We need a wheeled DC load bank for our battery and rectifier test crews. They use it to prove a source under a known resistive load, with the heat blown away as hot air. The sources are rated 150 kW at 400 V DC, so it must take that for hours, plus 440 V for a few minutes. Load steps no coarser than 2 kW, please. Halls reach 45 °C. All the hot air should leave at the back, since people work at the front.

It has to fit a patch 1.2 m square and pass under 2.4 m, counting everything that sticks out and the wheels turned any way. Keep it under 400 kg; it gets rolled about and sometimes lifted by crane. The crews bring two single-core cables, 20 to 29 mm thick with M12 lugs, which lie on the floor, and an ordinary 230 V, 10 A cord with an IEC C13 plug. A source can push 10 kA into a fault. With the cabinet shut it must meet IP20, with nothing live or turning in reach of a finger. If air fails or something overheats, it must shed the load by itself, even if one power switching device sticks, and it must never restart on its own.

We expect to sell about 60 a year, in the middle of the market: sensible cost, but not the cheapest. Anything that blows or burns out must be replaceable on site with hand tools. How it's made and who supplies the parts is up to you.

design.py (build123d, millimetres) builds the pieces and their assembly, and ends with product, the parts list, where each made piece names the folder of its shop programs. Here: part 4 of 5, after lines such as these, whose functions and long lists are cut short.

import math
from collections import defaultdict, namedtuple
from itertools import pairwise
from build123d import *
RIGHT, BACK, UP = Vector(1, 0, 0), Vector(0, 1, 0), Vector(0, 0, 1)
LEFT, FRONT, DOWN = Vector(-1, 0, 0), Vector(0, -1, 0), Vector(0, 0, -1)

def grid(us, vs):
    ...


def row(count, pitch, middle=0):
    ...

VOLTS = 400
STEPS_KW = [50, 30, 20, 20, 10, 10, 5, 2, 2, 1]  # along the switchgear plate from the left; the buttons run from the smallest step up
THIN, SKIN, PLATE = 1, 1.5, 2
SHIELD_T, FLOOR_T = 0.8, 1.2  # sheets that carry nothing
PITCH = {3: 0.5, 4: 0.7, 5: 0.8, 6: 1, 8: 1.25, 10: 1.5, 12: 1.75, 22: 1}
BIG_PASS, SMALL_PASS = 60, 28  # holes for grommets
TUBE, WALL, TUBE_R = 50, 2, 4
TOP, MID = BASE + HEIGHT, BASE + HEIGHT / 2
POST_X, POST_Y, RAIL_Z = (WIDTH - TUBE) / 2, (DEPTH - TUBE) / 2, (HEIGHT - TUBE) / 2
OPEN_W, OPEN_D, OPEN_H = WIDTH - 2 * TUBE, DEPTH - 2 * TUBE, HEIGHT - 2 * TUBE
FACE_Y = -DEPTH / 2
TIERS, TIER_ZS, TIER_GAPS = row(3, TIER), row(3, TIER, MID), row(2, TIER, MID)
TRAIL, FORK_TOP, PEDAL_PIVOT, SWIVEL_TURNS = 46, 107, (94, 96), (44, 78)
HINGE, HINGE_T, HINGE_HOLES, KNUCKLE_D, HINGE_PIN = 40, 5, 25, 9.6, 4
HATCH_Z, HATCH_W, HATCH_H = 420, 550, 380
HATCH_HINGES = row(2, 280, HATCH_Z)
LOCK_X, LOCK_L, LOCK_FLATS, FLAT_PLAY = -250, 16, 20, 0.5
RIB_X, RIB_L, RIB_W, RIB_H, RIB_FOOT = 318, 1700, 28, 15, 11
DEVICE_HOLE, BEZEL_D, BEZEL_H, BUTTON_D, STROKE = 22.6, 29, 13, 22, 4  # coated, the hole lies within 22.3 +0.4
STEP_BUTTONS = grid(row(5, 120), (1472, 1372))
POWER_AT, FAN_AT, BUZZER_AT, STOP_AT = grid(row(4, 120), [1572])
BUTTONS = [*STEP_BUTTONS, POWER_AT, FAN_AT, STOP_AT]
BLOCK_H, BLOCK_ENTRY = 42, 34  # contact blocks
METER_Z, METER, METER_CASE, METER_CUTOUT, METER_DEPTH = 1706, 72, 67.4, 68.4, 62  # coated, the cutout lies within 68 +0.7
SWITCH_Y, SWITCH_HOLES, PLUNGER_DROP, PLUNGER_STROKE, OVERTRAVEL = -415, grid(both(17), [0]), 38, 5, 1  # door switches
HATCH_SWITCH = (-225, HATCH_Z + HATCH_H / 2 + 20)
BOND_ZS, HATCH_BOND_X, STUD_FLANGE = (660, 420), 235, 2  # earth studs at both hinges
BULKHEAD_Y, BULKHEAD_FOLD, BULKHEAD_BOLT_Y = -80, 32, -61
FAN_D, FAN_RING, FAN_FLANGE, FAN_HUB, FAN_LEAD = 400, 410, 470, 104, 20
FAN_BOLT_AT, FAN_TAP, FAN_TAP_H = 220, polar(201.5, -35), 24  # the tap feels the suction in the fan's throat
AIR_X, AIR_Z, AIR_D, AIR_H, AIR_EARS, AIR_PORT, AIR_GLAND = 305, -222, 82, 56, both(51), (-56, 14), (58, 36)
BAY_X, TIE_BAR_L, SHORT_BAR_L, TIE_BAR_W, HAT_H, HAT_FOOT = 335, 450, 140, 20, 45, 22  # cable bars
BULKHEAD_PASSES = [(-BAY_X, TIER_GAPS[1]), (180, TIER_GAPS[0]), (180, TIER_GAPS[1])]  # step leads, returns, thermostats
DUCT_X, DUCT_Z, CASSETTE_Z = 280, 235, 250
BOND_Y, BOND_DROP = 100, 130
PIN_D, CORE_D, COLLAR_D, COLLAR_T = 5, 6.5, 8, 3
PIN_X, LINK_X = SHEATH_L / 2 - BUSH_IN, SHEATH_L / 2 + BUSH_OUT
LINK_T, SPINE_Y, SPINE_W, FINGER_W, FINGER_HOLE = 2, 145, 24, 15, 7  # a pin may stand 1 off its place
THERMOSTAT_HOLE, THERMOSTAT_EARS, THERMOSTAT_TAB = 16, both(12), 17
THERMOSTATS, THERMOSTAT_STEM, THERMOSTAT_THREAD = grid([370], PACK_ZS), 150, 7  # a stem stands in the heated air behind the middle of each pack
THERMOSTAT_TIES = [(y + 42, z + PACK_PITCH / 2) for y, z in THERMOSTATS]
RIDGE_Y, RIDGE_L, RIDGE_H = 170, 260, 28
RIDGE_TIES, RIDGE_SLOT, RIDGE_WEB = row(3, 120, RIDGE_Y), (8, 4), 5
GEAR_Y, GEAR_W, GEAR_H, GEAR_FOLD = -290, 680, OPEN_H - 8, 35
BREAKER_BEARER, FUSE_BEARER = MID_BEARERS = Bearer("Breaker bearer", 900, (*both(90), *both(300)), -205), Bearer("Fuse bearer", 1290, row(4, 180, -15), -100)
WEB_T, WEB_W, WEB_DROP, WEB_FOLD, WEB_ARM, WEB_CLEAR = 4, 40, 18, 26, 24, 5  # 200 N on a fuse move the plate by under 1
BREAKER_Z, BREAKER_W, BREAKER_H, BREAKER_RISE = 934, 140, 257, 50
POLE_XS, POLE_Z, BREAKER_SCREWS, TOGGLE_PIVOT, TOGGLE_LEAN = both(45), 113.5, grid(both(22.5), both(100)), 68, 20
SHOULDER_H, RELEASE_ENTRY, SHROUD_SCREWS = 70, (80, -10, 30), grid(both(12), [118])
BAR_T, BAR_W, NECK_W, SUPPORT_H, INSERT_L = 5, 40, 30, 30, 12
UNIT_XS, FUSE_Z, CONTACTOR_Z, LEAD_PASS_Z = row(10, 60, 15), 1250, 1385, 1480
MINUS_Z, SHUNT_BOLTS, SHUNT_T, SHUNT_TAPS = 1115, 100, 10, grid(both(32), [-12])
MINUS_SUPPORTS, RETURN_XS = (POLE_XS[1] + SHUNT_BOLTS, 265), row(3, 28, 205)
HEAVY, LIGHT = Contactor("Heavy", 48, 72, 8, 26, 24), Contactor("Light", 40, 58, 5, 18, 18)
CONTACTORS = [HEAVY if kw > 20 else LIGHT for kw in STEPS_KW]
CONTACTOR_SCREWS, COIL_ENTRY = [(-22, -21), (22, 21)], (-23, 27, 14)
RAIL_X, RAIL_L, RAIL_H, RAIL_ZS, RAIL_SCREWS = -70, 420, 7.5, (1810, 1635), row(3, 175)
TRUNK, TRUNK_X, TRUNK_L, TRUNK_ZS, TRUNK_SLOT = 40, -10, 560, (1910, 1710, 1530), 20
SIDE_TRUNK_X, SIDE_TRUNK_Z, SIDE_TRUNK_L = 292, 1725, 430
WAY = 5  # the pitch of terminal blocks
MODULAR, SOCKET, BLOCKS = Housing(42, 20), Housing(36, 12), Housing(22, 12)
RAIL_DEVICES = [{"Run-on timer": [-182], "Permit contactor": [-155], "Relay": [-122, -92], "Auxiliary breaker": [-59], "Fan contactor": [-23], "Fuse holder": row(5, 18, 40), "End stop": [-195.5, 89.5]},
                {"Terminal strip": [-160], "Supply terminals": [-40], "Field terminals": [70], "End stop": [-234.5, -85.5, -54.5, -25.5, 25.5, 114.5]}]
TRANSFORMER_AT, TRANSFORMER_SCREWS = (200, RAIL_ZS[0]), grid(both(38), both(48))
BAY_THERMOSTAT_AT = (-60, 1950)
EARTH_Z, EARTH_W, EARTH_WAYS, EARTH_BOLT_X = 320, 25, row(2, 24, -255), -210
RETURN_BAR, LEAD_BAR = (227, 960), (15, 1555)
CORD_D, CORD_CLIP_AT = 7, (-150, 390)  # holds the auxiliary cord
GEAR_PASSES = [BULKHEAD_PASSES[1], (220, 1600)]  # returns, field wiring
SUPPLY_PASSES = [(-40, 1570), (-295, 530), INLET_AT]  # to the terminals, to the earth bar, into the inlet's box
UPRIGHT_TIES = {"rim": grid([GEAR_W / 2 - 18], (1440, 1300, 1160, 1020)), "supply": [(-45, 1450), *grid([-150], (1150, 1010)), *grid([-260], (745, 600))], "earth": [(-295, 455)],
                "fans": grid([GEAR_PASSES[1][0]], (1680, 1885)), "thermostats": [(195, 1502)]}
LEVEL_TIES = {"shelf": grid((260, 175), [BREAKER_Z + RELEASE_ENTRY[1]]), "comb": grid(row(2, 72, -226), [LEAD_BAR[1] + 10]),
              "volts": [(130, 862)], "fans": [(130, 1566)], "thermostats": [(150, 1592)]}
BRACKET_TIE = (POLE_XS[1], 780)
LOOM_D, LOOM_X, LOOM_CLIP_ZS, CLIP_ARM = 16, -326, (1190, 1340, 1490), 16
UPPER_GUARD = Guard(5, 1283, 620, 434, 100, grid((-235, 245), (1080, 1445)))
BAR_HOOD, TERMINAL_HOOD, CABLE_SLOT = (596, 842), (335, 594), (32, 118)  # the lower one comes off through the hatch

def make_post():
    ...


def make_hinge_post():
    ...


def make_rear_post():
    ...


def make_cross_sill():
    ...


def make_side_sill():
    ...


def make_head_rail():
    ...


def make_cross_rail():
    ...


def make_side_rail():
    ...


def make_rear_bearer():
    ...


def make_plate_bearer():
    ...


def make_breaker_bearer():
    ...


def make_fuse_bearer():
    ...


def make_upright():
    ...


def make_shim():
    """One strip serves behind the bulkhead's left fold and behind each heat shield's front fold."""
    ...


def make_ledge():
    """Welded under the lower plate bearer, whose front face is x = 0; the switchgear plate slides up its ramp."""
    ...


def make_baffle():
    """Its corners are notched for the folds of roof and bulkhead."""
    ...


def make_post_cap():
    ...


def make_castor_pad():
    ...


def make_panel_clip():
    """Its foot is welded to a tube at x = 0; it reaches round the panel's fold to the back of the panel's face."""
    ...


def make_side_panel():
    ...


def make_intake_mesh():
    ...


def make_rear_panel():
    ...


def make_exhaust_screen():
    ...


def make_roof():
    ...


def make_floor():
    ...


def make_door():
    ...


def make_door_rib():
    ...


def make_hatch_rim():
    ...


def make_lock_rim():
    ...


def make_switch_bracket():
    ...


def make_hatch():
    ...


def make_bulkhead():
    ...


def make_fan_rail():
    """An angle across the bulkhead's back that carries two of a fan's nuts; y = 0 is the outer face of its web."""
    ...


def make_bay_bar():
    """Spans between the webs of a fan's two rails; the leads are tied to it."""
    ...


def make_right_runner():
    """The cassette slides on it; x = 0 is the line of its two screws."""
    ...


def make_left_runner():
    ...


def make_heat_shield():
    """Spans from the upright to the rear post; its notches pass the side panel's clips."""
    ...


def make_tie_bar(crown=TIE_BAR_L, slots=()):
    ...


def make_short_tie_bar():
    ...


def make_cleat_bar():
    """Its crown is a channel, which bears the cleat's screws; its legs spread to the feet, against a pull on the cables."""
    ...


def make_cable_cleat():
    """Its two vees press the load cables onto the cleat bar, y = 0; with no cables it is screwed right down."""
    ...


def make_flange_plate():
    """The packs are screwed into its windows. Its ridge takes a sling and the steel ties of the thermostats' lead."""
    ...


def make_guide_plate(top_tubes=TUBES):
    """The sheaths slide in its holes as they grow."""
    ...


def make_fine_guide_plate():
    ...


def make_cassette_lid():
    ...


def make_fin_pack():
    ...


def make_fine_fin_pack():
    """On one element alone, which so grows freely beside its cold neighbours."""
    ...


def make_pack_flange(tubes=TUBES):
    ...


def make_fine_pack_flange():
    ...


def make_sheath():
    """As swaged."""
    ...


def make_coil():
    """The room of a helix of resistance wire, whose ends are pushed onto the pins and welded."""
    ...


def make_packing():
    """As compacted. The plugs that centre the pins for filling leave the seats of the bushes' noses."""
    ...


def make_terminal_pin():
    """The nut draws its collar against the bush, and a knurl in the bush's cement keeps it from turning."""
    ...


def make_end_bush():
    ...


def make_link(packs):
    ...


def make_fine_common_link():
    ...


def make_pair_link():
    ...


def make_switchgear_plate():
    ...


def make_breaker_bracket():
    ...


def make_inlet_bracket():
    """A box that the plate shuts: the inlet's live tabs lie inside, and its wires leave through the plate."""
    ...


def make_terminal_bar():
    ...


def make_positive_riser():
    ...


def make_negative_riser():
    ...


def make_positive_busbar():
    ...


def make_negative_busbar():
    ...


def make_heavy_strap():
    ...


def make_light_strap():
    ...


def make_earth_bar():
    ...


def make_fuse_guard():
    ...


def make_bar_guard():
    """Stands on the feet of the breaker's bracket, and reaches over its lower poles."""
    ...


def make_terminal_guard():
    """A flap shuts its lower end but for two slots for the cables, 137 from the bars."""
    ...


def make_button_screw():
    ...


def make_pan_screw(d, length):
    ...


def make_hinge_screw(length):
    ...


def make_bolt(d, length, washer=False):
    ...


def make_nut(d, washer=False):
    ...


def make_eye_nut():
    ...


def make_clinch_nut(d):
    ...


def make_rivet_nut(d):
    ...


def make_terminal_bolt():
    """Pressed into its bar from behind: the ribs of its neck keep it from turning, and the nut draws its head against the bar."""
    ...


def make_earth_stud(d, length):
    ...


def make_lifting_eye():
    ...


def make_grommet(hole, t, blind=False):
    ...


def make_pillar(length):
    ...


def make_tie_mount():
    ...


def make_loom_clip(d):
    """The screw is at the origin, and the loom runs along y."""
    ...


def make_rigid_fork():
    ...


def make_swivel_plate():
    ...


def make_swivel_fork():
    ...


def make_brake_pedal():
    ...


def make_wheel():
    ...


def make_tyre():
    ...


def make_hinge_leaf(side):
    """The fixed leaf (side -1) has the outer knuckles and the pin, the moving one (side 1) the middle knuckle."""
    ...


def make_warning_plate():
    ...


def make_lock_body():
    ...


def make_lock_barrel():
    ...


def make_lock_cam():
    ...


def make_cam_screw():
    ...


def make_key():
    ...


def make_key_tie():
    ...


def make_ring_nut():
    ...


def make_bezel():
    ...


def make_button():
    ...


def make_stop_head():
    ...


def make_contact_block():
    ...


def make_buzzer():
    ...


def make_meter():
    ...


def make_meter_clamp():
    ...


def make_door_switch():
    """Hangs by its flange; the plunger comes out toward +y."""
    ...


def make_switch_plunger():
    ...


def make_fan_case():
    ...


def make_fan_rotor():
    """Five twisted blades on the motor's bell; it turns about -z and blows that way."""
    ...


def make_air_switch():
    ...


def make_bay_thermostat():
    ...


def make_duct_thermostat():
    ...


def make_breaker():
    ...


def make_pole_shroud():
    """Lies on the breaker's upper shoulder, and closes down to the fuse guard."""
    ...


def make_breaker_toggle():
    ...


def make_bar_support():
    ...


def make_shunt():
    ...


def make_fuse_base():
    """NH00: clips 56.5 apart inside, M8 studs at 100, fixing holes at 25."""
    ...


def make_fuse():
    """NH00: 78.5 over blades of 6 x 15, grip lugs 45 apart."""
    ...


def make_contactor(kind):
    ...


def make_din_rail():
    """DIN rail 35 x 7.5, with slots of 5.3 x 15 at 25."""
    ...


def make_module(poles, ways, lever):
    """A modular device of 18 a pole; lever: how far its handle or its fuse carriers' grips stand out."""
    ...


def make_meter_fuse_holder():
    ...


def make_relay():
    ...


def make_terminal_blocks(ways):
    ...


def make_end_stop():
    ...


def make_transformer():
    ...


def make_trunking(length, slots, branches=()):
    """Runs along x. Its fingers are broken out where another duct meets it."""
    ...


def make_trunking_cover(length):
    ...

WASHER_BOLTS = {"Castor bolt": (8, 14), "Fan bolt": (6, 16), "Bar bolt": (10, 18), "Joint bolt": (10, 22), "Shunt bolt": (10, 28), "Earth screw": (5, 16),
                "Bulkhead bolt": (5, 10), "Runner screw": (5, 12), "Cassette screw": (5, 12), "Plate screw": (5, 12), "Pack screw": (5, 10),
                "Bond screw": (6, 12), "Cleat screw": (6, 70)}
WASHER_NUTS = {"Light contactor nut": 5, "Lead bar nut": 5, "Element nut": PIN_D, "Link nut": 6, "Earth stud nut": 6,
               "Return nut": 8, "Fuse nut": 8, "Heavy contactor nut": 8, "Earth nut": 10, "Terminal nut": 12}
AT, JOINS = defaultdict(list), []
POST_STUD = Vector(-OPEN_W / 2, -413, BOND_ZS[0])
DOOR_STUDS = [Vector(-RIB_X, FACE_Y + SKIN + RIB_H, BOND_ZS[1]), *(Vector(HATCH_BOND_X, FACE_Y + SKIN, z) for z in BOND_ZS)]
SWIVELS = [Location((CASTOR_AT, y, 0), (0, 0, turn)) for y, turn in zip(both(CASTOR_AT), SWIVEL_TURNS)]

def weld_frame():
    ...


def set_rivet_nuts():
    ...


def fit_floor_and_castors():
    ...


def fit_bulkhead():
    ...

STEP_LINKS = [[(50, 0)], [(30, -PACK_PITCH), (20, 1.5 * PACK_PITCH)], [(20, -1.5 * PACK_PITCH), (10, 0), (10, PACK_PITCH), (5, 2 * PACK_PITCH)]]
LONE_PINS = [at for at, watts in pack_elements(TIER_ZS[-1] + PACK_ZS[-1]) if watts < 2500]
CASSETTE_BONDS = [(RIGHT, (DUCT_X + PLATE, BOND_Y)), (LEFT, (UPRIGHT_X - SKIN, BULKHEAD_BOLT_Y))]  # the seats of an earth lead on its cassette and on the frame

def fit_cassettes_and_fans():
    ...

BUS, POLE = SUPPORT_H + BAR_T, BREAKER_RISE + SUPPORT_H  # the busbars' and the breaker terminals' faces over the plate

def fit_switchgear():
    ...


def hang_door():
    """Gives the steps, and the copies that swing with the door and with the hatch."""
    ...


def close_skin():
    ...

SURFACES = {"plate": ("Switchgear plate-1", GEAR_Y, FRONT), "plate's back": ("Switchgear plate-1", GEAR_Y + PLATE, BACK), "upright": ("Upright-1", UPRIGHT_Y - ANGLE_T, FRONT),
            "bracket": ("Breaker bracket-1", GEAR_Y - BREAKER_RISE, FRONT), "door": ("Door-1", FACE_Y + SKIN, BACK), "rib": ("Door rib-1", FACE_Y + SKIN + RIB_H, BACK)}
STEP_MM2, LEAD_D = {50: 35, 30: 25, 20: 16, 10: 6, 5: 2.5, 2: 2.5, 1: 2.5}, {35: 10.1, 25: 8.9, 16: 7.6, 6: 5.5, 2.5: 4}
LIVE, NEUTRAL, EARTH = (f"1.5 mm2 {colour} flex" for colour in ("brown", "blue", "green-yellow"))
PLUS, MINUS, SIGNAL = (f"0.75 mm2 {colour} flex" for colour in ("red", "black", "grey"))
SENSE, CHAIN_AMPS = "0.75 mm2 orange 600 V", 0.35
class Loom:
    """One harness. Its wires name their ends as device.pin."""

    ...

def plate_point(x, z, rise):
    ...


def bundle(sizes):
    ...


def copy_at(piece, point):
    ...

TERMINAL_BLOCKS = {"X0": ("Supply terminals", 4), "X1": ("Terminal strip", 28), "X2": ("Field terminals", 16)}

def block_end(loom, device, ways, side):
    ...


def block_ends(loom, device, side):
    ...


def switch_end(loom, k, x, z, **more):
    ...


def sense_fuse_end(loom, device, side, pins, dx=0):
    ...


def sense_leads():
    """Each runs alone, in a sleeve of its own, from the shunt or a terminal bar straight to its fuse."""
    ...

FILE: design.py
def panel_loom():
    loom, ducts, middle = Loom("Panel loom", "Sense screw-1"), ([], [], []), TRUNK / 2
    upper_rail = [("KT", "Run-on timer", 1, MODULAR, 6, "A1 15 B1", "A2 16 18"), ("Q2", "Auxiliary breaker", 1, MODULAR, 18, "1 3", "2 4"),
                  ("KM", "Fan contactor", 1, MODULAR, 12, "A1 1 3", "A2 2 4"), ("K3", "Permit contactor", 1, MODULAR, 12, "A1 13 21", "A2 14 22"),
                  *((f"F{k}", "Fuse holder", k, MODULAR, 18, "1", "2") for k in range(1, 6)),
                  *((f"K{k}", "Relay", k, SOCKET, 6.5, "22 12 14 24", "A1 11 21 A2") for k in (1, 2))]
    for duct, side, feed in ((0, UP, "24V 0V 0V2"), (1, DOWN, "L N PE")):
        for device, piece, k, housing, pitch, *pins in upper_rail:
            at = plate_point(RAIL_DEVICES[0][piece][k - 1], RAIL_ZS[0], RAIL_H + housing.entry) + side * housing.half
            ducts[duct].append(loom.end(device, f"{piece}-{k}", "ferrule", at, side, pins[duct].split(), pitch))
        ducts[duct].append(loom.end("T", "Transformer-1", "ferrule", plate_point(*TRANSFORMER_AT, RAIL_H + MODULAR.entry) + side * MODULAR.half, side, feed.split(), 6.5))
    ducts[0].append(loom.end("B16", "Bay thermostat-1", "flag", plate_point(*BAY_THERMOSTAT_AT, THERMOSTAT_TAB), LEFT, (1, 2), 10, UP))
    ducts[1].extend(end for device in TERMINAL_BLOCKS for end in block_ends(loom, device, UP))
    for k, (kind, x) in enumerate(zip(CONTACTORS, UNIT_XS), 1):
        at = plate_point(x + COIL_ENTRY[0], CONTACTOR_Z + COIL_ENTRY[1], COIL_ENTRY[2])
        ducts[2].append(loom.end(f"C{k}", f"{kind.name} contactor-{CONTACTORS[:k].count(kind)}", "ferrule", at, UP, ("A1", "A2")))

    mains = {"Q2 1", "Q2 2", "KM A1", "KM A2", "T L", "X0 1", "X2 1", *(f"F{k} {pin}" for k in range(1, 5) for pin in (1, 2))}

    # The trunk comes down the side duct and turns into each level duct, whose wires leave by the slot nearest their terminal.
    corners = [loom.hold(plate_point(SIDE_TRUNK_X, z + 20, middle), DOWN) for z in TRUNK_ZS]
    loom.run(switch_end(loom, 1, SIDE_TRUNK_X, TOP - TUBE, after="Switch screw-1"), plate_point(SIDE_TRUNK_X, TOP - TUBE - 22, 50), corners[0], cover="sleeve")
    loom.run(*corners, **{"in": "Side trunking-1"})
    for k, (z, corner, ends) in enumerate(zip(TRUNK_ZS, corners, ducts), 1):
        slots = {end: TRUNK_SLOT * round((loom.start(end) + loom.ends[end]["out"] * 25).X / TRUNK_SLOT) for end in ends}
        last = sorted(slots.values())[1]
        forks = {x: loom.hold(plate_point(x + TRUNK_SLOT, z, middle), LEFT) for x in sorted({max(x, last) for x in slots.values() if x < SIDE_TRUNK_X - TRUNK}, reverse=True)}
        loom.run(corner, plate_point(SIDE_TRUNK_X - 12, z + 2, middle), *forks.values(), **{"in": f"Trunking-{k}"})
        for end, x in slots.items():
            loom.run(forks.get(max(x, last), corner), plate_point(x, z + math.copysign(middle, loom.start(end).Z - z), middle), end, **({"cover": "grey sleeve"} if end in mains else {}))
    rim, shelf = loom.ties("plate", UPRIGHT_TIES["rim"], DOWN, 9), loom.ties("plate", LEVEL_TIES["shelf"], LEFT, 9)
    loom.run(corners[2], plate_point(SIDE_TRUNK_X + 8, TRUNK_ZS[2] - 25, middle), *rim, *shelf, cover="sleeve")
    beside_breaker = [plate_point(BREAKER_W / 2 + 4.5, z, BREAKER_RISE + 6) for z in (BAR_HOOD[1] + 8, BREAKER_Z - BREAKER_H / 2)]
    loom.run(shelf[1], *loom.ties("plate", LEVEL_TIES["volts"], LEFT, 6), *beside_breaker,
             *loom.ties("bracket", [BRACKET_TIE], LEFT, 6), sense_fuse_end(loom, "F7", UP, (2, 4)), cover="sleeve")
    x, dz, rise = RELEASE_ENTRY
    loom.run(shelf[1], sense_fuse_end(loom, "F6", DOWN, (2, 4)), cover="sleeve")
    loom.run(shelf[1], loom.end("Q1", "Breaker-1", "ferrule", plate_point(x, BREAKER_Z + dz, BREAKER_RISE + rise), RIGHT, ("D1", "D2"), WAY, UP), cover="sleeve")

    for net, kind, amps, pins in (
            ("L", LIVE, 3, "X0.1 Q2.1"), ("N", NEUTRAL, 3, "X0.2 Q2.3"), ("L1", LIVE, 3, "Q2.2 KM.1 F4.1"), ("N1", NEUTRAL, 3, "KM.3 Q2.4 T.N"),
            ("L2", LIVE, 2.4, "KM.2 F3.1 F2.1 F1.1"), ("N2", NEUTRAL, 2.4, "KM.4 X2.4"), ("L3", LIVE, 0.5, "F4.2 T.L"), ("PE", EARTH, 0, "X0.3 T.PE"), ("PE", EARTH, 0, "X0.4 X2.7"),
            *((f"FAN{k}", LIVE, 0.8, f"F{k}.2 X2.{k}") for k in (1, 2, 3)),
            ("+24V", PLUS, 3, "T.24V F5.1"), ("FUSED", PLUS, 3, "F5.2 S1.1"), ("FEED", PLUS, 3, "S1.2 X1.11"), ("SAFE", PLUS, 2, "X1.12 K1.11"),
            ("START", PLUS, 0.1, "X1.22 K3.22"), ("READY", PLUS, 2, "K3.21 K1.14 K1.A1 X1.13"), ("RUN", PLUS, 2, "X1.14 K3.13 KT.B1 K2.11 X2.10"), ("PERMIT", PLUS, 1.7, "K3.14 X1.15"),
            ("ALARM", SIGNAL, 0.1, "K2.12 X1.16"), ("FREE", PLUS, 0.2, "KT.A1 X1.20 KT.15"), ("COOL", PLUS, 0.2, "KT.18 KM.A1"), ("0V", MINUS, 0.2, "T.0V2 Q1.D2"),
            ("HEAT15", SIGNAL, CHAIN_AMPS, "X2.13 B16.1"), ("HEAT16", SIGNAL, CHAIN_AMPS, "B16.2 X1.17"), ("HEALTHY", SIGNAL, CHAIN_AMPS, "X1.18 K2.21"),
            ("HOLD", SIGNAL, CHAIN_AMPS, "Q1.D1 X1.21 K2.A1 K2.24 K3.A1"),
            ("0V", MINUS, 0.6, "T.0V X1.19"), ("0V", MINUS, 0.4, "X1.19 K3.A2 KT.A2 K1.A2 K2.A2 KM.A2"), ("0V", MINUS, 1.7, "T.0V2 " + " ".join(f"C{k}.A2" for k in range(10, 0, -1))),
            *((f"COIL{k}", SIGNAL, 0.2, f"X1.{k} C{k}.A1") for k in range(1, 11))):
        loom.wire(net, kind, amps, *pins.split())
    for net, *pins in (("POSITIVE", "F7.2", "X1.25"), ("NEGATIVE", "F7.4", "X1.26"), ("COMMON", "F6.2", "X1.27"), ("AMPS", "F6.4", "X1.28")):
        loom.wire(net, SENSE, 0.01, *pins)


def door_loom():
    loom, (low, *_) = Loom("Door loom", "Switch screw-3"), LOOM_CLIP_ZS
    strip_ends = block_ends(loom, "X1", DOWN)
    comb = loom.ties("plate", LEVEL_TIES["comb"], RIGHT, LOOM_D)
    loom.run(*comb)
    for k, end in enumerate(strip_ends):
        loom.run(comb[k > 2], end)

    # Down the plate's edge, in a hanging loop over the hinge, and up the door's rib.
    eye = LOOM_D / 2 + SKIN
    fixed = [loom.hold(plate_point(LOOM_X, z, eye), DOWN, by=f"Door loom clip-{k}") for k, z in enumerate(LOOM_CLIP_ZS, 1)]
    swung = Vector(-RIB_X - CLIP_ARM, SURFACES["rib"][1] + eye, low)
    loop = [(LOOM_X - 4, GEAR_Y - eye, low - 110), (LOOM_X - 4, (GEAR_Y - eye + swung.Y) / 2, low - 175), (swung.X, swung.Y + 2, low - 110)]
    levels = [*(z - 55 for z in sorted({z for _, z in BUTTONS})), METER_Z - 85]
    trunk = loom.mounts("rib", grid([-RIB_X], [z - 45 for z in levels]), UP, LOOM_D)
    loom.run(comb[0], *fixed[::-1], *loop, loom.hold(swung, UP, by="Door loom clip-4"), *trunk, cover="spiral")

    def device_end(device, copy, x, z, drop, pins):
        return loom.end(device, copy, "ferrule", (x, FACE_Y + BLOCK_ENTRY, z - drop), DOWN, pins)

    devices = [*(f"step {k}" for k in range(10, 0, -1)), "power", "fan", "stop"]  # each step button is named for its contactor
    ends = {at: device_end(device, f"Contact block-{k}", *at, BLOCK_H / 2, (13, 14, 21, 22)) for k, (device, at) in enumerate(zip(devices, BUTTONS), 1)}
    ends[BUZZER_AT] = device_end("buzzer", "Buzzer-1", *BUZZER_AT, 8, (1, 2))
    arms = []
    for root, level in zip(trunk, levels[:-1]):
        served = sorted(at for at in ends if at[1] - 55 == level)
        arms.append(loom.mounts("door", [(x - 35, level) for x, _ in served], RIGHT, 10))
        loom.run(root, *arms[-1], cover="spiral")
        for tie, at in zip(arms[-1], served):
            loom.run(tie, ends[at])
    arm = loom.mounts("door", grid((-230, -100), levels[-1:]), RIGHT, 11)
    loom.run(trunk[-1], *arm, cover="spiral")
    for x, pins in ((-15, (1, 2, 3, 4)), (15, (5, 6, 7, 8))):
        loom.run(arm[-1], loom.end("meter", "Meter-1", "ferrule", (x, FACE_Y + METER_DEPTH + 8, METER_Z - 28), DOWN, pins))
    x, z = HATCH_SWITCH
    loom.run(arms[0][0], *loom.mounts("door", grid([x], (1240, 1075, 910, 745)), DOWN, 6), (x, SWITCH_Y + 34, z + 5), switch_end(loom, 2, x, z), cover="sleeve")

    for net, kind, amps, pins in (
            ("FEED", PLUS, 3, "X1.11 stop.21"), ("FREE", PLUS, 3, "stop.22 power.13 X1.20"), ("ON", PLUS, 2, "meter.1 power.14 S2.1"), ("SAFE", PLUS, 2, "S2.2 fan.21 X1.12"),
            ("START", PLUS, 0.1, "fan.22 X1.22"), ("READY", PLUS, 2, "X1.13 fan.13"), ("RUN", PLUS, 2, "fan.14 X1.14"), ("ALARM", SIGNAL, 0.1, "X1.16 buzzer.1"),
            ("HEAT16", SIGNAL, CHAIN_AMPS, "X1.17 meter.3"), ("HEALTHY", SIGNAL, CHAIN_AMPS, "meter.4 X1.18"), ("0V", MINUS, 0.2, "X1.19 buzzer.2 meter.2")):
        loom.wire(net, kind, amps, *pins.split())
    loom.wire("PERMIT", PLUS, 1.7, "X1.15", *(f"step {k}.13" for k in range(1, 11)))
    for k in range(1, 11):
        loom.wire(f"COIL{k}", SIGNAL, 0.2, f"step {k}.14", f"X1.{k}")
    loom.wire("HEALTHY", SIGNAL, CHAIN_AMPS, "meter.4", "step 10.21")
    for k in range(10, 1, -1):
        loom.wire(f"OFF{k}", SIGNAL, CHAIN_AMPS, f"step {k}.22", f"step {k - 1}.21")
    loom.wire("HOLD", SIGNAL, CHAIN_AMPS, "step 1.22", "X1.21")
    # Its jacket is stripped back from the last bend at the terminals
    loom.cables.append({"kind": "4x0.5 screened flex cable 600 V", "d": 6.5, "from": strip_ends[-1], "to": "meter 5",
                        "cores": [["POSITIVE", "25", "5", "brown", 0.01], ["NEGATIVE", "26", "6", "blue", 0.01], ["COMMON", "27", "7", "black", 0.01], ["AMPS", "28", "8", "grey", 0.01]]})


def supply_loom():
    """Runs down behind the plate and its bearers; only its earth wires come into the connection bay."""
    loom, (upper, lower, (x, z)), d = Loom("Supply loom", "Plate screw-1"), SUPPLY_PASSES, 7
    high, *middle, low, fork = loom.ties("plate's back", UPRIGHT_TIES["supply"], DOWN, d)
    breaker, fuses = (loom.hold(plate_point(bearer.tie, bearer.z - WEB_DROP + WEB_T / 2, -PLATE - WEB_W - 1 - d / 2), LEFT, tie=f"{bearer.name}-1") for bearer in MID_BEARERS)
    (tie,) = loom.ties("plate", UPRIGHT_TIES["earth"], DOWN, d)
    loom.run(block_end(loom, "X0", (1, 2, 3), DOWN), plate_point(*upper, -1), high, fuses, *middle, breaker, low, fork, cover="grey sleeve")
    inlet = loom.end("inlet", "Inlet-1", "spade 4.8", plate_point(x, z, HAT_H - 18), BACK, ("L", "PE", "N"), 7)
    loom.run(fork, plate_point(x - 15, z + 45, -55), plate_point(x, z, -40), inlet, cover="grey sleeve")
    loom.run(fork, plate_point(*lower, -1), tie)
    loom.run(tie, loom.end("earth", "Earth bar-1", "ring M5", plate_point(sum(EARTH_WAYS) / 2, EARTH_Z, BAR_T), UP, (1, 2), EARTH_WAYS[1] - EARTH_WAYS[0], row=FRONT))
    loom.wire("L", LIVE, 3, "inlet.L", "X0.1")
    loom.wire("N", NEUTRAL, 3, "inlet.N", "X0.2")
    loom.wire("PE", EARTH, 0, "inlet.PE", "earth.2")
    loom.wire("PE", EARTH, 0, "earth.1", "X0.3")


def earth_bonds():
    def bond(name, after, mm2, upper, lower, *slack):
        loom = Loom(name, after)
        loom.run(loom.lug("upper", *upper, DOWN), *slack, loom.lug("lower", *lower, UP))
        loom.wire("PE", f"{mm2} mm2 green-yellow flex", 0, "upper.1", "lower.1")

    post, rib, door, hatch = ((copy_at("Earth stud", at), 6, at + way * STUD_FLANGE, way) for studs, way in (([POST_STUD], RIGHT), (DOOR_STUDS, BACK)) for at in studs)
    bond("Door earth", "Hinge screw-1", 6, post, rib, (-RIB_X, FACE_Y + 75, sum(BOND_ZS) / 2))
    bond("Hatch earth", "Cam screw-1", 6, door, hatch, (HATCH_BOND_X - 10, FACE_Y + 65, sum(BOND_ZS) / 2 + 15))
    for k, z in enumerate(TIER_ZS, 1):
        loom = Loom(f"Cassette earth {k}", "Air switch screw-1")
        loom.run(*(loom.lug(end, on, 6, (*at, z - BOND_DROP), way, out)
                   for end, on, out, (way, at) in zip(("cassette", "frame"), (f"Flange plate-{k}", f"Bond screw-{k + 3}"), (FRONT, BACK), CASSETTE_BONDS)))
        loom.wire("PE", f"{STEP_MM2[50]} mm2 green-yellow silicone", 0, "cassette.1", "frame.1")


def fan_loom():
    loom, (x, z), d = Loom("Fan loom", "Plate screw-1"), GEAR_PASSES[1], 11
    heights = sorted([TOP - 130, *(z + dz for z in TIER_ZS for dz in (FAN_LEAD + 40, AIR_Z + 55)), *(z - 40 for z in TIER_GAPS)], reverse=True)
    ties = dict(zip(heights, loom.mounts("upright", grid([POST_X], heights), DOWN, d)))
    loom.run(block_end(loom, "X2", range(1, 12), DOWN), *loom.ties("plate", LEVEL_TIES["fans"], RIGHT, d), plate_point(x + 6, z - 6, -1),
             *loom.ties("plate's back", UPRIGHT_TIES["fans"], UP, d), (260, -180, TOP - 78), (380, -100, TOP - 76), *ties.values(), cover="sleeve")
    for k, z in enumerate(TIER_ZS, 1):
        level = z + FAN_LEAD
        guard = loom.hold((170, BULKHEAD_Y - 12, level), RIGHT, tie=f"Fan case-{k}")
        # The wires go on through the glands to terminals inside the fan's box and the switch
        motor = loom.end(f"M{k}", f"Fan case-{k}", "lead", (52, BULKHEAD_Y - 26, level), RIGHT, ("L", "N", "PE"), 2.5, UP)
        loom.run(ties[level + 40], (POST_X - 2, BULKHEAD_Y + 6, level + 10), (372, BULKHEAD_Y - 13, level), (325, BULKHEAD_Y - 14, level), guard, motor, cover="yellow sleeve")
        switch = loom.end(f"P{k}", f"Air switch-{k}", "lead", (AIR_X + AIR_GLAND[0], BULKHEAD_Y - AIR_GLAND[1], z + AIR_Z), RIGHT, (1, 2), 2.4, UP)
        loom.run(ties[z + AIR_Z + 55], (POST_X, BULKHEAD_Y - 12, z + AIR_Z + 6), switch, cover="white sleeve")
        loom.wire(f"FAN{k}", "0.75 mm2 yellow", 0.8, f"X2.{k}", f"M{k}.L")
        loom.wire("N2", "0.75 mm2 white", 0.8, f"X2.{k + 3}", f"M{k}.N")
        loom.wire("PE", "0.75 mm2 green-yellow", 0, f"X2.{k + 6}", f"M{k}.PE")
    for net, *pins in (("RUN", "X2.10", "P1.1"), ("AIR1", "P1.2", "P2.1"), ("AIR2", "P2.2", "P3.1"), ("AIR3", "P3.2", "X2.11")):
        loom.wire(net, SIGNAL, CHAIN_AMPS, *pins)


def air_hoses():
    """Each switch feels the suction in its fan's throat, about 45 Pa, which falls with the square of the flow wherever the air is choked.
    It is set at the heat run to open at three quarters of the flow, about 25 Pa."""
    for k, z in enumerate(TIER_ZS, 1):
        loom = Loom(f"Air hose {k}", "Air switch screw-1")
        port, tap = Vector(AIR_X + AIR_PORT[0], BULKHEAD_Y - AIR_PORT[1], z + AIR_Z), Vector(FAN_TAP[0], BULKHEAD_Y - FAN_TAP_H, z + FAN_TAP[1])
        switch, throat = loom.end("switch", f"Air switch-{k}", "fitting", port, LEFT), loom.end("throat", f"Fan case-{k}", "fitting", tap, FRONT)
        loom.run(switch, port + (-66, -36, 16), tap + (0, -48, -44), throat)
        loom.cables.append({"kind": "white soft PVC hose 8x5", "d": 8, "from": switch, "to": throat})


def thermostat_loom():
    loom, (x, z), (pass_x, pass_z), d = Loom("Thermostat loom", "Plate screw-1"), GEAR_PASSES[1], BULKHEAD_PASSES[2], 6
    fork = loom.hold((250, BULKHEAD_Y + HAT_H, pass_z), RIGHT)
    loom.run(block_end(loom, "X2", (12, 13), DOWN), *loom.ties("plate", LEVEL_TIES["thermostats"], RIGHT, d), plate_point(x - 12, z + 8, -1),
             *loom.ties("plate's back", UPRIGHT_TIES["thermostats"], DOWN, d), (pass_x, -180, pass_z), (pass_x, BULKHEAD_Y, pass_z), fork, cover="sleeve")
    down, up = ([loom.bay_tie(BAY_X - 9, z + dz, d) for dz in dzs] for z, dzs in ((TIER_ZS[1], (170, 20, -170)), (TIER_ZS[2], (-170, 20, 185))))
    for ties in (down, up):
        loom.run(fork, *ties, cover="sleeve")
    for k, (z, root) in enumerate(zip(TIER_ZS, (down[-1], fork, up[-1])), 1):
        side, host = DUCT_X + PLATE + 0.5 + d / 2, f"Flange plate-{k}"
        ridge = [loom.hold((side, y, z + CASSETTE_Z + RIDGE_H - RIDGE_WEB / 2), BACK, tie=host) for y in RIDGE_TIES]
        ties = [loom.hold((side, y, z + dz), DOWN, tie=host) for y, dz in THERMOSTAT_TIES]
        loom.run(root, *ridge, *ties[::-1], cover="white braid")
        for n, (tie, (y, dz)) in enumerate(zip(ties, THERMOSTATS), 1 + (k - 1) * len(THERMOSTATS)):
            loom.run(tie, loom.end(f"B{n}", f"Duct thermostat-{n}", "flag", (DUCT_X + PLATE + THERMOSTAT_TAB, y, z + dz), BACK, (1, 2), 10, UP), cover="white braid")
    chain = ["X2.12", *(f"B{n + 1}.{pin}" for n in range(len(TIER_ZS) * len(THERMOSTATS)) for pin in (1, 2)), "X2.13"]
    for n, pins in enumerate(zip(chain[::2], chain[1::2])):
        loom.wire(f"HEAT{n}" if n else "AIR3", "0.75 mm2 white silicone", CHAIN_AMPS, *pins)


def step_leads():
    """From each contactor's upper stud through the plate and the bulkhead to the left-hand ends of its elements."""
    studs = [("Link bolt", 6, Vector(-LINK_X - LINK_T, SPINE_Y, z + dz)) for z, links in zip(TIER_ZS, STEP_LINKS) for _, dz in links]
    studs += [("Terminal pin", PIN_D, Vector(-LINK_X, *at)) for at in LONE_PINS]
    sizes, (pass_x, pass_z) = [STEP_MM2[kw] for kw in STEPS_KW], BULKHEAD_PASSES[0]

    def lead(loom, k):
        kind, x, (piece, d, stud) = CONTACTORS[k], UNIT_XS[k], studs[k]
        at = plate_point(x, CONTACTOR_Z + kind.pitch / 2, kind.h)
        source, load = loom.lug(f"C{k + 1}", copy_at(f"{kind.name} contactor", at), kind.stud, at, FRONT, UP), loom.lug(f"R{k + 1}", copy_at(piece, stud), d, stud, LEFT, FRONT)
        loom.wire(f"STEP{k + 1}", f"{sizes[k]} mm2 red silicone", STEPS_KW[k] * 1000 / VOLTS, f"C{k + 1}.1", f"R{k + 1}.1")
        return [source, plate_point(x, LEAD_PASS_Z - 18, 0.75 * kind.h), plate_point(x, LEAD_PASS_Z, 0)], load

    loom = Loom("Lower step leads", "Plate screw-1")
    fork = loom.hold((pass_x + 6, BULKHEAD_Y - 40, pass_z - 8), BACK)
    ties = [loom.bay_tie(-BAY_X, z, bundle(sizes[:leads])) for z, leads in ((1290, 3), (1200, 2), (1110, 2), (990, 1), (885, 1), (710, 1), (600, 1))]
    loom.run(fork, (pass_x, BULKHEAD_Y, pass_z - 11), *ties)
    for k, tie in enumerate((ties[6], ties[2], ties[0])):
        through_plate, load = lead(loom, k)
        loom.run(*through_plate, plate_point(UNIT_XS[k] - 20, LEAD_PASS_Z - 18, -50), fork)
        loom.run(tie, load)

    loom, steps = Loom("Upper step leads", "Plate screw-1"), range(3, 10)
    bar = [loom.hold(plate_point(UNIT_XS[k] - 90, LEAD_BAR[1], -PLATE - HAT_H - 0.5 - bundle(sizes[k:]) / 2), RIGHT, tie="Tie bar-1") for k in steps]
    ties = [loom.bay_tie(-BAY_X, z, bundle(sizes[k:])) for k, z in zip(steps, (1474, 1580, 1670, 1760))]
    fork = loom.hold((-BAY_X - 12, 90, LONE_PINS[0][1]), BACK)
    loom.run(*bar)
    loom.run(bar[0], (-230, -228, LEAD_BAR[1] - 12), (-315, -165, pass_z + 60), (pass_x, BULKHEAD_Y, pass_z + 12), ties[0], cover="ties")
    loom.run(*ties, fork)
    for k, first, last in zip(steps, bar, [*ties, fork, fork, fork]):
        through_plate, load = lead(loom, k)
        loom.run(*through_plate, plate_point(UNIT_XS[k] - 14, LEAD_PASS_Z + 25, -40), first)
        loom.run(last, *([studs[k][2] + (-22, -45, 0)] if last == fork else []), load)


def return_leads():
    loom, (x, z), (pass_x, pass_z), mm2 = Loom("Return leads", "Plate screw-1"), (RETURN_XS[1], RETURN_BAR[1]), BULKHEAD_PASSES[1], STEP_MM2[50]
    bar = loom.hold(plate_point(x, z, HAT_H + 0.5 + bundle([mm2] * 3) / 2), UP, tie="Short tie bar-1")
    fork = loom.hold((250, BULKHEAD_Y + 66, pass_z), RIGHT)
    loom.run(bar, plate_point(x - 8, z - 67, 58), plate_point(pass_x + 4, pass_z + 25, 42), *((pass_x, y, pass_z) for y in (GEAR_Y, -180, BULKHEAD_Y)), fork, cover="ties")
    down, up = ([loom.bay_tie(BAY_X + 4, z, bundle([mm2] * leads)) for z, leads in ties]
                for ties in (((706, 1), (600, 1)), ((890, 2), (995, 2), (1140, 1), (1285, 1), (1474, 1), (1580, 1))))
    for ties in (down, up):
        loom.run(fork, *ties)
    for k, (x, z, tie) in enumerate(zip(RETURN_XS, TIER_ZS, (down[1], up[1], up[5])), 1):
        stud = (LINK_X + LINK_T, SPINE_Y, z)
        loom.run(loom.lug(f"bar {k}", f"Return bolt-{k}", 8, plate_point(x, MINUS_Z, BUS), FRONT, DOWN), bar)
        loom.run(tie, loom.lug(f"bank {k}", copy_at("Link bolt", stud), 6, stud, RIGHT, FRONT))
        loom.wire("RETURN", f"{mm2} mm2 black silicone", 50000 / VOLTS, f"bank {k}.1", f"bar {k}.1")


# ================================================================ the whole machine
for lay in (panel_loom, sense_leads, door_loom, supply_loom, fan_loom, air_hoses, thermostat_loom):
    lay()
ORDER = [*weld_frame(), *set_rivet_nuts(), *fit_floor_and_castors(), *fit_bulkhead(), *fit_cassettes_and_fans(), *fit_switchgear()]
DOOR_STEPS, WITH_DOOR, WITH_HATCH = hang_door()
ORDER += [*DOOR_STEPS, *close_skin()]
for lay in (earth_bonds, step_leads, return_leads):
    lay()

BODIES, JOINTS, UNSCREWED = {"frame": ["Hinge post-1"]}, [], 13 * 360


def joint(name, kind, on, copies, at, axis, **more):
    BODIES[name], BODIES[on] = copies, [copy for copy in BODIES[on] if copy not in copies]
    JOINTS.append({"name": name, "type": kind, "on": on, "moves": name, "at": at, "axis": axis, **more})


def button(name, at, bezel, head):
    joint(name, "slide", "door", [head], (at[0], FACE_Y, at[1]), BACK, range=[0, STROKE], holds_by=[bezel, head])


def door_screws(turned_by):
    return {f"door screw {k}": turned_by for k in (1, 2, 3)}


for k, place in enumerate(AT["Door screw"], 1):
    joint(f"door screw {k}", "screw", "frame", [f"Door screw-{k}"], place.position, FRONT, pitch=PITCH[5], range=[0, UNSCREWED], comes_out=True)
joint("door", "hinge", "frame", WITH_DOOR, (-OPEN_W / 2, FACE_Y - HINGE_T, MID), DOWN, range=[0, 180], after=door_screws(UNSCREWED), holds_by="hand")
joint("hatch", "hinge", "door", WITH_HATCH, (HATCH_W / 2, FACE_Y - HINGE_T, HATCH_HINGES[1]), UP, range=[0, 180], after={"lock": 90}, holds_by="hand")
joint("lock", "hinge", "hatch", ["Lock barrel-1", "Lock cam-1", "Cam screw-1"], (LOCK_X, FACE_Y, HATCH_Z), FRONT, range=[0, 90], holds_by=["Lock body-1", "Lock barrel-1"])
joint("key", "slide", "lock", ["Key-1", "Key tie-1"], (LOCK_X, FACE_Y, HATCH_Z), FRONT, range=[0, 20], comes_out=True)
joint("breaker", "hinge", "frame", ["Breaker toggle-1"], AT["Breaker toggle"][0].position, RIGHT, range=[0, 2 * TOGGLE_LEAN], holds_by=["Breaker-1", "Breaker toggle-1"])
joint("emergency stop", "turn-slide", "door", ["Stop head-1"], AT["Stop head"][0].position, BACK, range={"slide": [0, STROKE], "turn": [0, 45]}, holds_by=["Stop bezel-1", "Stop head-1"])
button("power button", POWER_AT, "Button bezel-11", "Start button-1")
button("fan button", FAN_AT, "Button bezel-12", "Start button-2")
for k, at in enumerate(STEP_BUTTONS, 1):
    button(f"step {k}", at, f"Button bezel-{k}", f"Step button-{k}")
for k, (name, on) in enumerate((("door switch", "frame"), ("hatch switch", "door")), 1):
    joint(name, "slide", on, [f"Switch plunger-{k}"], AT["Switch plunger"][k - 1].position, FRONT, range=[-OVERTRAVEL, PLUNGER_STROKE])
for k, z in enumerate(TIER_ZS, 1):
    joint(f"fan {k}", "hinge", "frame", [f"Fan rotor-{k}"], (0, BULKHEAD_Y + 50, z), BACK)
for k, swivel in enumerate(SWIVELS, 1):
    axle, pivot = swivel.y_axis.direction, (swivel * Pos(PEDAL_PIVOT[0], 0, PEDAL_PIVOT[1])).position
    joint(f"rigid wheel {k}", "hinge", "frame", [f"Rigid wheel-{k}", f"Rigid tyre-{k}"], AT["Rigid wheel"][k - 1].position, BACK)
    joint(f"swivel {k}", "hinge", "frame", [f"Swivel fork-{k}"], swivel.position + UP * FORK_TOP, UP)
    joint(f"swivel wheel {k}", "hinge", f"swivel {k}", [f"Swivel wheel-{k}", f"Swivel tyre-{k}"], AT["Swivel wheel"][k - 1].position, axle)
    joint(f"brake {k}", "hinge", f"swivel {k}", [f"Brake pedal-{k}"], pivot, axle, range=[0, 20], holds_by=[f"Swivel fork-{k}", f"Brake pedal-{k}"])


def running(turns, moves):
    return {"move": {**moves, **{f"fan {k}": 360 * turns for k in (1, 2, 3)}}, "seconds": 0.7, "steady": True}


SHOW = [{"move": {"breaker": 2 * TOGGLE_LEAN, "lock": 90, "brake 1": 20, "brake 2": 20, **door_screws(UNSCREWED)}, "seconds": 0.6},
        {"move": {"door": 110}, "seconds": 1.2}, {"move": {"door": 0}, "seconds": 0.9},
        {"move": {"hatch": 110, **door_screws(0)}, "seconds": 0.8}, {"move": {"hatch": 0}, "seconds": 0.6},
        {"move": {"lock": 0, "power button": STROKE, "fan button": STROKE}, "seconds": 0.4},
        running(2, {"breaker": 0}), running(4, {f"step {k}": STROKE for k in range(1, 6)}), running(6, {f"step {k}": STROKE for k in range(6, 11)}),
        {**running(7, {"emergency stop.slide": STROKE, "breaker": TOGGLE_LEAN}), "steady": False}]


def copies(piece, shape):
    return [place * shape for place in AT[piece]]


if __name__ == "__main__":
    assembly = Compound(children=[
        *copies("Hinge post", make_hinge_post()),  # Hinge post
        *copies("Post", make_post()),  # Post
        *copies("Rear post", make_rear_post()),  # Rear post
        *copies("Cross sill", make_cross_sill()),  # Cross sill
        *copies("Head rail", make_head_rail()),  # Head rail
        *copies("Cross rail", make_cross_rail()),  # Cross rail
        *copies("Side sill", make_side_sill()),  # Side sill
        *copies("Side rail", make_side_rail()),  # Side rail
        *copies("Rear bearer", make_rear_bearer()),  # Rear bearer
        *copies("Plate bearer", make_plate_bearer()),  # Plate bearer
        *copies("Breaker bearer", make_breaker_bearer()),  # Breaker bearer
        *copies("Fuse bearer", make_fuse_bearer()),  # Fuse bearer
        *copies("Upright", make_upright()),  # Upright
        *copies("Baffle", make_baffle()),  # Baffle
        *copies("Post cap", make_post_cap()),  # Post cap
        *copies("Castor pad", make_castor_pad()),  # Castor pad
        *copies("Panel clip", make_panel_clip()),  # Panel clip
        *copies("Ledge", make_ledge()),  # Ledge
        *copies("Shim", make_shim()),  # Shim
        *copies("Side panel", make_side_panel()),  # Side panel
        *copies("Intake mesh", make_intake_mesh()),  # Intake mesh
        *copies("Rear panel", make_rear_panel()),  # Rear panel
        *copies("Roof", make_roof()),  # Roof
        *copies("Door", make_door()),  # Door
        *copies("Door rib", make_door_rib()),  # Door rib
        *copies("Hatch rim", make_hatch_rim()),  # Hatch rim
        *copies("Lock rim", make_lock_rim()),  # Lock rim
        *copies("Switch bracket", make_switch_bracket()),  # Switch bracket
        *copies("Hatch", make_hatch()),  # Hatch
        *copies("Floor", make_floor()),  # Floor
        *copies("Bulkhead", make_bulkhead()),  # Bulkhead
        *copies("Fan rail", make_fan_rail()),  # Fan rail
        *copies("Bay bar", make_bay_bar()),  # Bay bar
        *copies("Right runner", make_right_runner()),  # Right runner
        *copies("Left runner", make_left_runner()),  # Left runner
        *copies("Heat shield", make_heat_shield()),  # Heat shield
        *copies("Switchgear plate", make_switchgear_plate()),  # Switchgear plate
        *copies("Breaker bracket", make_breaker_bracket()),  # Breaker bracket
        *copies("Inlet bracket", make_inlet_bracket()),  # Inlet bracket
        *copies("Tie bar", make_tie_bar()),  # Tie bar
        *copies("Short tie bar", make_short_tie_bar()),  # Short tie bar
        *copies("Cleat bar", make_cleat_bar()),  # Cleat bar
        *copies("Cable cleat", make_cable_cleat()),  # Cable cleat
        *copies("Flange plate", make_flange_plate()),  # Flange plate
        *copies("Guide plate", make_guide_plate()),  # Guide plate
        *copies("Fine guide plate", make_fine_guide_plate()),  # Fine guide plate
        *copies("Cassette lid", make_cassette_lid()),  # Cassette lid
        *copies("Exhaust screen", make_exhaust_screen()),  # Exhaust screen
        *copies("Fin pack", make_fin_pack()),  # Fin pack
        *copies("Fine fin pack", make_fine_fin_pack()),  # Fine fin pack
        *copies("Pack flange", make_pack_flange()),  # Pack flange
        *copies("Fine pack flange", make_fine_pack_flange()),  # Fine pack flange
        *copies("Sheath", make_sheath()),  # Sheath
        *copies("Terminal pin", make_terminal_pin()),  # Terminal pin
        *copies("Coil 2500 W", make_coil()),  # Coil 2500 W
        *copies("Coil 2000 W", make_coil()),  # Coil 2000 W
        *copies("Coil 1000 W", make_coil()),  # Coil 1000 W
        *copies("Packing", make_packing()),  # Packing
        *copies("End bush", make_end_bush()),  # End bush
        *copies("Link 50 kW", make_link(5)),  # Link 50 kW
        *copies("Fine common link", make_fine_common_link()),  # Fine common link
        *copies("Link 30 kW", make_link(3)),  # Link 30 kW
        *copies("Link 20 kW", make_link(2)),  # Link 20 kW
        *copies("Link 10 kW", make_link(1)),  # Link 10 kW
        *copies("Link 5 kW", make_pair_link()),  # Link 5 kW
        *copies("Terminal bar", make_terminal_bar()),  # Terminal bar
        *copies("Positive riser", make_positive_riser()),  # Positive riser
        *copies("Negative riser", make_negative_riser()),  # Negative riser
        *copies("Positive busbar", make_positive_busbar()),  # Positive busbar
        *copies("Negative busbar", make_negative_busbar()),  # Negative busbar
        *copies("Heavy strap", make_heavy_strap()),  # Heavy strap
        *copies("Light strap", make_light_strap()),  # Light strap
        *copies("Earth bar", make_earth_bar()),  # Earth bar
        *copies("Fuse guard", make_fuse_guard()),  # Fuse guard

        *copies("Terminal guard", make_terminal_guard()),  # Terminal guard
        *copies("Bar guard", make_bar_guard()),  # Bar guard
        *copies("Panel screw", make_button_screw()),  # Panel screw
        *copies("Floor screw", make_button_screw()),  # Floor screw
        *copies("Door screw", make_button_screw()),  # Door screw
        *copies("Shield screw", make_button_screw()),  # Shield screw
        *copies("Thermostat screw", make_pan_screw(3, 6)),  # Thermostat screw
        *copies("Inlet screw", make_pan_screw(3, 8)),  # Inlet screw
        *copies("Contactor screw", make_pan_screw(4, 8)),  # Contactor screw
        *copies("Sense screw", make_pan_screw(4, 8)),  # Sense screw
        *copies("Shroud screw", make_pan_screw(4, 8)),  # Shroud screw
        *copies("Switch screw", make_pan_screw(4, 12)),  # Switch screw
        *copies("Foot screw", make_pan_screw(5, 10)),  # Foot screw
        *copies("Lead bar screw", make_pan_screw(5, 12)),  # Lead bar screw
        *copies("Hood screw", make_pan_screw(5, 12)),  # Hood screw
        *copies("Clip screw", make_pan_screw(5, 10)),  # Clip screw
        *copies("Guard screw", make_pan_screw(5, 16)),  # Guard screw
        *copies("Breaker screw", make_pan_screw(5, 20)),  # Breaker screw
        *copies("Fuse base screw", make_pan_screw(5, 20)),  # Fuse base screw
        *copies("Air switch screw", make_pan_screw(4.2, 9.5)),  # Air switch screw
        *copies("Screen screw", make_pan_screw(4.2, 9.5)),  # Screen screw
        *copies("Rib screw", make_pan_screw(4.8, 9.5)),  # Rib screw
        *copies("Return bolt", make_bolt(8, 20)),  # Return bolt
        *copies("Support bolt", make_bolt(10, 12)),  # Support bolt
        *copies("Terminal bolt", make_terminal_bolt()),  # Terminal bolt
        *copies("Earth bolt", make_bolt(10, 40)),  # Earth bolt
        *copies("Inlet nut", make_clinch_nut(3)),  # Inlet nut
        *copies("Switch nut", make_clinch_nut(4)),  # Switch nut
        *copies("Hinge nut", make_clinch_nut(5)),  # Hinge nut
        *copies("Runner nut", make_clinch_nut(5)),  # Runner nut
        *copies("Fan nut", make_clinch_nut(6)),  # Fan nut
        *copies("Cleat nut", make_clinch_nut(6)),  # Cleat nut
        *copies("Link bolt", make_bolt(6, 16)),  # Link bolt
        *copies("Hinge screw", make_hinge_screw(16)),  # Hinge screw
        *copies("Short hinge screw", make_hinge_screw(10)),  # Short hinge screw
        *copies("Castor bolt", make_bolt(*WASHER_BOLTS["Castor bolt"], washer=True)),  # Castor bolt
        *copies("Fan bolt", make_bolt(*WASHER_BOLTS["Fan bolt"], washer=True)),  # Fan bolt
        *copies("Bar bolt", make_bolt(*WASHER_BOLTS["Bar bolt"], washer=True)),  # Bar bolt
        *copies("Joint bolt", make_bolt(*WASHER_BOLTS["Joint bolt"], washer=True)),  # Joint bolt
        *copies("Shunt bolt", make_bolt(*WASHER_BOLTS["Shunt bolt"], washer=True)),  # Shunt bolt
        *copies("Earth screw", make_bolt(*WASHER_BOLTS["Earth screw"], washer=True)),  # Earth screw
        *copies("Bulkhead bolt", make_bolt(*WASHER_BOLTS["Bulkhead bolt"], washer=True)),  # Bulkhead bolt
        *copies("Runner screw", make_bolt(*WASHER_BOLTS["Runner screw"], washer=True)),  # Runner screw
        *copies("Cassette screw", make_bolt(*WASHER_BOLTS["Cassette screw"], washer=True)),  # Cassette screw
        *copies("Plate screw", make_bolt(*WASHER_BOLTS["Plate screw"], washer=True)),  # Plate screw
        *copies("Pack screw", make_bolt(*WASHER_BOLTS["Pack screw"], washer=True)),  # Pack screw
        *copies("Bond screw", make_bolt(*WASHER_BOLTS["Bond screw"], washer=True)),  # Bond screw
        *copies("Cleat screw", make_bolt(*WASHER_BOLTS["Cleat screw"], washer=True)),  # Cleat screw
        *copies("Light contactor nut", make_nut(WASHER_NUTS["Light contactor nut"], washer=True)),  # Light contactor nut
        *copies("Lead bar nut", make_nut(WASHER_NUTS["Lead bar nut"], washer=True)),  # Lead bar nut
        *copies("Element nut", make_nut(WASHER_NUTS["Element nut"], washer=True)),  # Element nut
        *copies("Link nut", make_nut(WASHER_NUTS["Link nut"], washer=True)),  # Link nut
        *copies("Earth stud nut", make_nut(WASHER_NUTS["Earth stud nut"], washer=True)),  # Earth stud nut
        *copies("Return nut", make_nut(WASHER_NUTS["Return nut"], washer=True)),  # Return nut
        *copies("Fuse nut", make_nut(WASHER_NUTS["Fuse nut"], washer=True)),  # Fuse nut
        *copies("Heavy contactor nut", make_nut(WASHER_NUTS["Heavy contactor nut"], washer=True)),  # Heavy contactor nut
        *copies("Earth nut", make_nut(WASHER_NUTS["Earth nut"], washer=True)),  # Earth nut
        *copies("Terminal nut", make_nut(WASHER_NUTS["Terminal nut"], washer=True)),  # Terminal nut
        *copies("Cam screw", make_cam_screw()),  # Cam screw
        *copies("Rivet nut", make_rivet_nut(5)),  # Rivet nut
        *copies("Small rivet nut", make_rivet_nut(4)),  # Small rivet nut
        *copies("Eye nut", make_eye_nut()),  # Eye nut
        *copies("Earth stud", make_earth_stud(6, 14)),  # Earth stud
        *copies("Main earth stud", make_earth_stud(10, 22)),  # Main earth stud
        *copies("Lifting eye", make_lifting_eye()),  # Lifting eye
        *copies("Rigid fork", make_rigid_fork()),  # Rigid fork
        *copies("Rigid wheel", make_wheel()),  # Rigid wheel
        *copies("Rigid tyre", make_tyre()),  # Rigid tyre
        *copies("Swivel fork", make_swivel_fork()),  # Swivel fork
        *copies("Swivel wheel", make_wheel()),  # Swivel wheel
        *copies("Swivel tyre", make_tyre()),  # Swivel tyre
        *copies("Swivel plate", make_swivel_plate()),  # Swivel plate
        *copies("Brake pedal", make_brake_pedal()),  # Brake pedal
        *copies("Grommet", make_grommet(BIG_PASS, SKIN)),  # Grommet
        *copies("Floor grommet", make_grommet(BIG_PASS, FLOOR_T, blind=True)),  # Floor grommet
        *copies("Plate grommet", make_grommet(BIG_PASS, PLATE)),  # Plate grommet
        *copies("Lead grommet", make_grommet(SMALL_PASS, PLATE)),  # Lead grommet
        *copies("Door loom clip", make_loom_clip(LOOM_D)),  # Door loom clip
        *copies("Cord clip", make_loom_clip(CORD_D)),  # Cord clip
        *copies("Tie mount", make_tie_mount()),  # Tie mount
        *copies("Hinge fixed leaf", make_hinge_leaf(-1)),  # Hinge fixed leaf
        *copies("Hinge moving leaf", make_hinge_leaf(1)),  # Hinge moving leaf
        *copies("Lock body", make_lock_body()),  # Lock body
        *copies("Lock barrel", make_lock_barrel()),  # Lock barrel
        *copies("Lock cam", make_lock_cam()),  # Lock cam
        *copies("Key", make_key()),  # Key
        *copies("Key tie", make_key_tie()),  # Key tie
        *copies("Ring nut", make_ring_nut()),  # Ring nut
        *copies("Button bezel", make_bezel()),  # Button bezel
        *copies("Step button", make_button()),  # Step button
        *copies("Start button", make_button()),  # Start button
        *copies("Stop bezel", make_bezel()),  # Stop bezel
        *copies("Stop head", make_stop_head()),  # Stop head
        *copies("Contact block", make_contact_block()),  # Contact block
        *copies("Buzzer", make_buzzer()),  # Buzzer
        *copies("Meter", make_meter()),  # Meter
        *copies("Meter clamp", make_meter_clamp()),  # Meter clamp
        *copies("Door switch", make_door_switch()),  # Door switch
        *copies("Switch plunger", make_switch_plunger()),  # Switch plunger
        *copies("Warning plate", make_warning_plate()),  # Warning plate
        *copies("Fan case", make_fan_case()),  # Fan case
        *copies("Fan rotor", make_fan_rotor()),  # Fan rotor
        *copies("Air switch", make_air_switch()),  # Air switch
        *copies("Duct thermostat", make_duct_thermostat()),  # Duct thermostat
        *copies("Bay thermostat", make_bay_thermostat()),  # Bay thermostat
        *copies("Breaker", make_breaker()),  # Breaker
        *copies("Breaker toggle", make_breaker_toggle()),  # Breaker toggle
        *copies("Pole shroud", make_pole_shroud()),  # Pole shroud
        *copies("Bar support", make_bar_support()),  # Bar support
        *copies("Shunt", make_shunt()),  # Shunt
        *copies("Fuse base", make_fuse_base()),  # Fuse base
        *copies("Fuse 160 A", make_fuse()),  # Fuse 160 A
        *copies("Fuse 100 A", make_fuse()),  # Fuse 100 A
        *copies("Fuse 63 A", make_fuse()),  # Fuse 63 A
        *copies("Fuse 32 A", make_fuse()),  # Fuse 32 A
        *copies("Fuse 16 A", make_fuse()),  # Fuse 16 A
        *copies("Fuse 6 A", make_fuse()),  # Fuse 6 A
        *copies("Fuse 4 A", make_fuse()),  # Fuse 4 A
        *copies("Heavy contactor", make_contactor(HEAVY)),  # Heavy contactor
        *copies("Light contactor", make_contactor(LIGHT)),  # Light contactor
        *copies("Short pillar", make_pillar(UPPER_GUARD.rise)),  # Short pillar
        *copies("DIN rail", make_din_rail()),  # DIN rail
        *copies("Terminal strip", make_terminal_blocks(28)),  # Terminal strip
        *copies("Supply terminals", make_terminal_blocks(4)),  # Supply terminals
        *copies("Field terminals", make_terminal_blocks(16)),  # Field terminals
        *copies("End stop", make_end_stop()),  # End stop
        *copies("Auxiliary breaker", make_module(poles=2, ways=2, lever=9)),  # Auxiliary breaker
        *copies("Fan contactor", make_module(poles=2, ways=3, lever=1)),  # Fan contactor
        *copies("Permit contactor", make_module(poles=2, ways=3, lever=1)),  # Permit contactor
        *copies("Fuse holder", make_module(poles=1, ways=1, lever=5)),  # Fuse holder
        *copies("Meter fuse holder", make_meter_fuse_holder()),  # Meter fuse holder
        *copies("Run-on timer", make_module(poles=1, ways=3, lever=1)),  # Run-on timer
        *copies("Relay", make_relay()),  # Relay
        *copies("Transformer", make_transformer()),  # Transformer
        *copies("Trunking", make_trunking(TRUNK_L, row(28, TRUNK_SLOT))),  # Trunking
        *copies("Trunking cover", make_trunking_cover(TRUNK_L)),  # Trunking cover
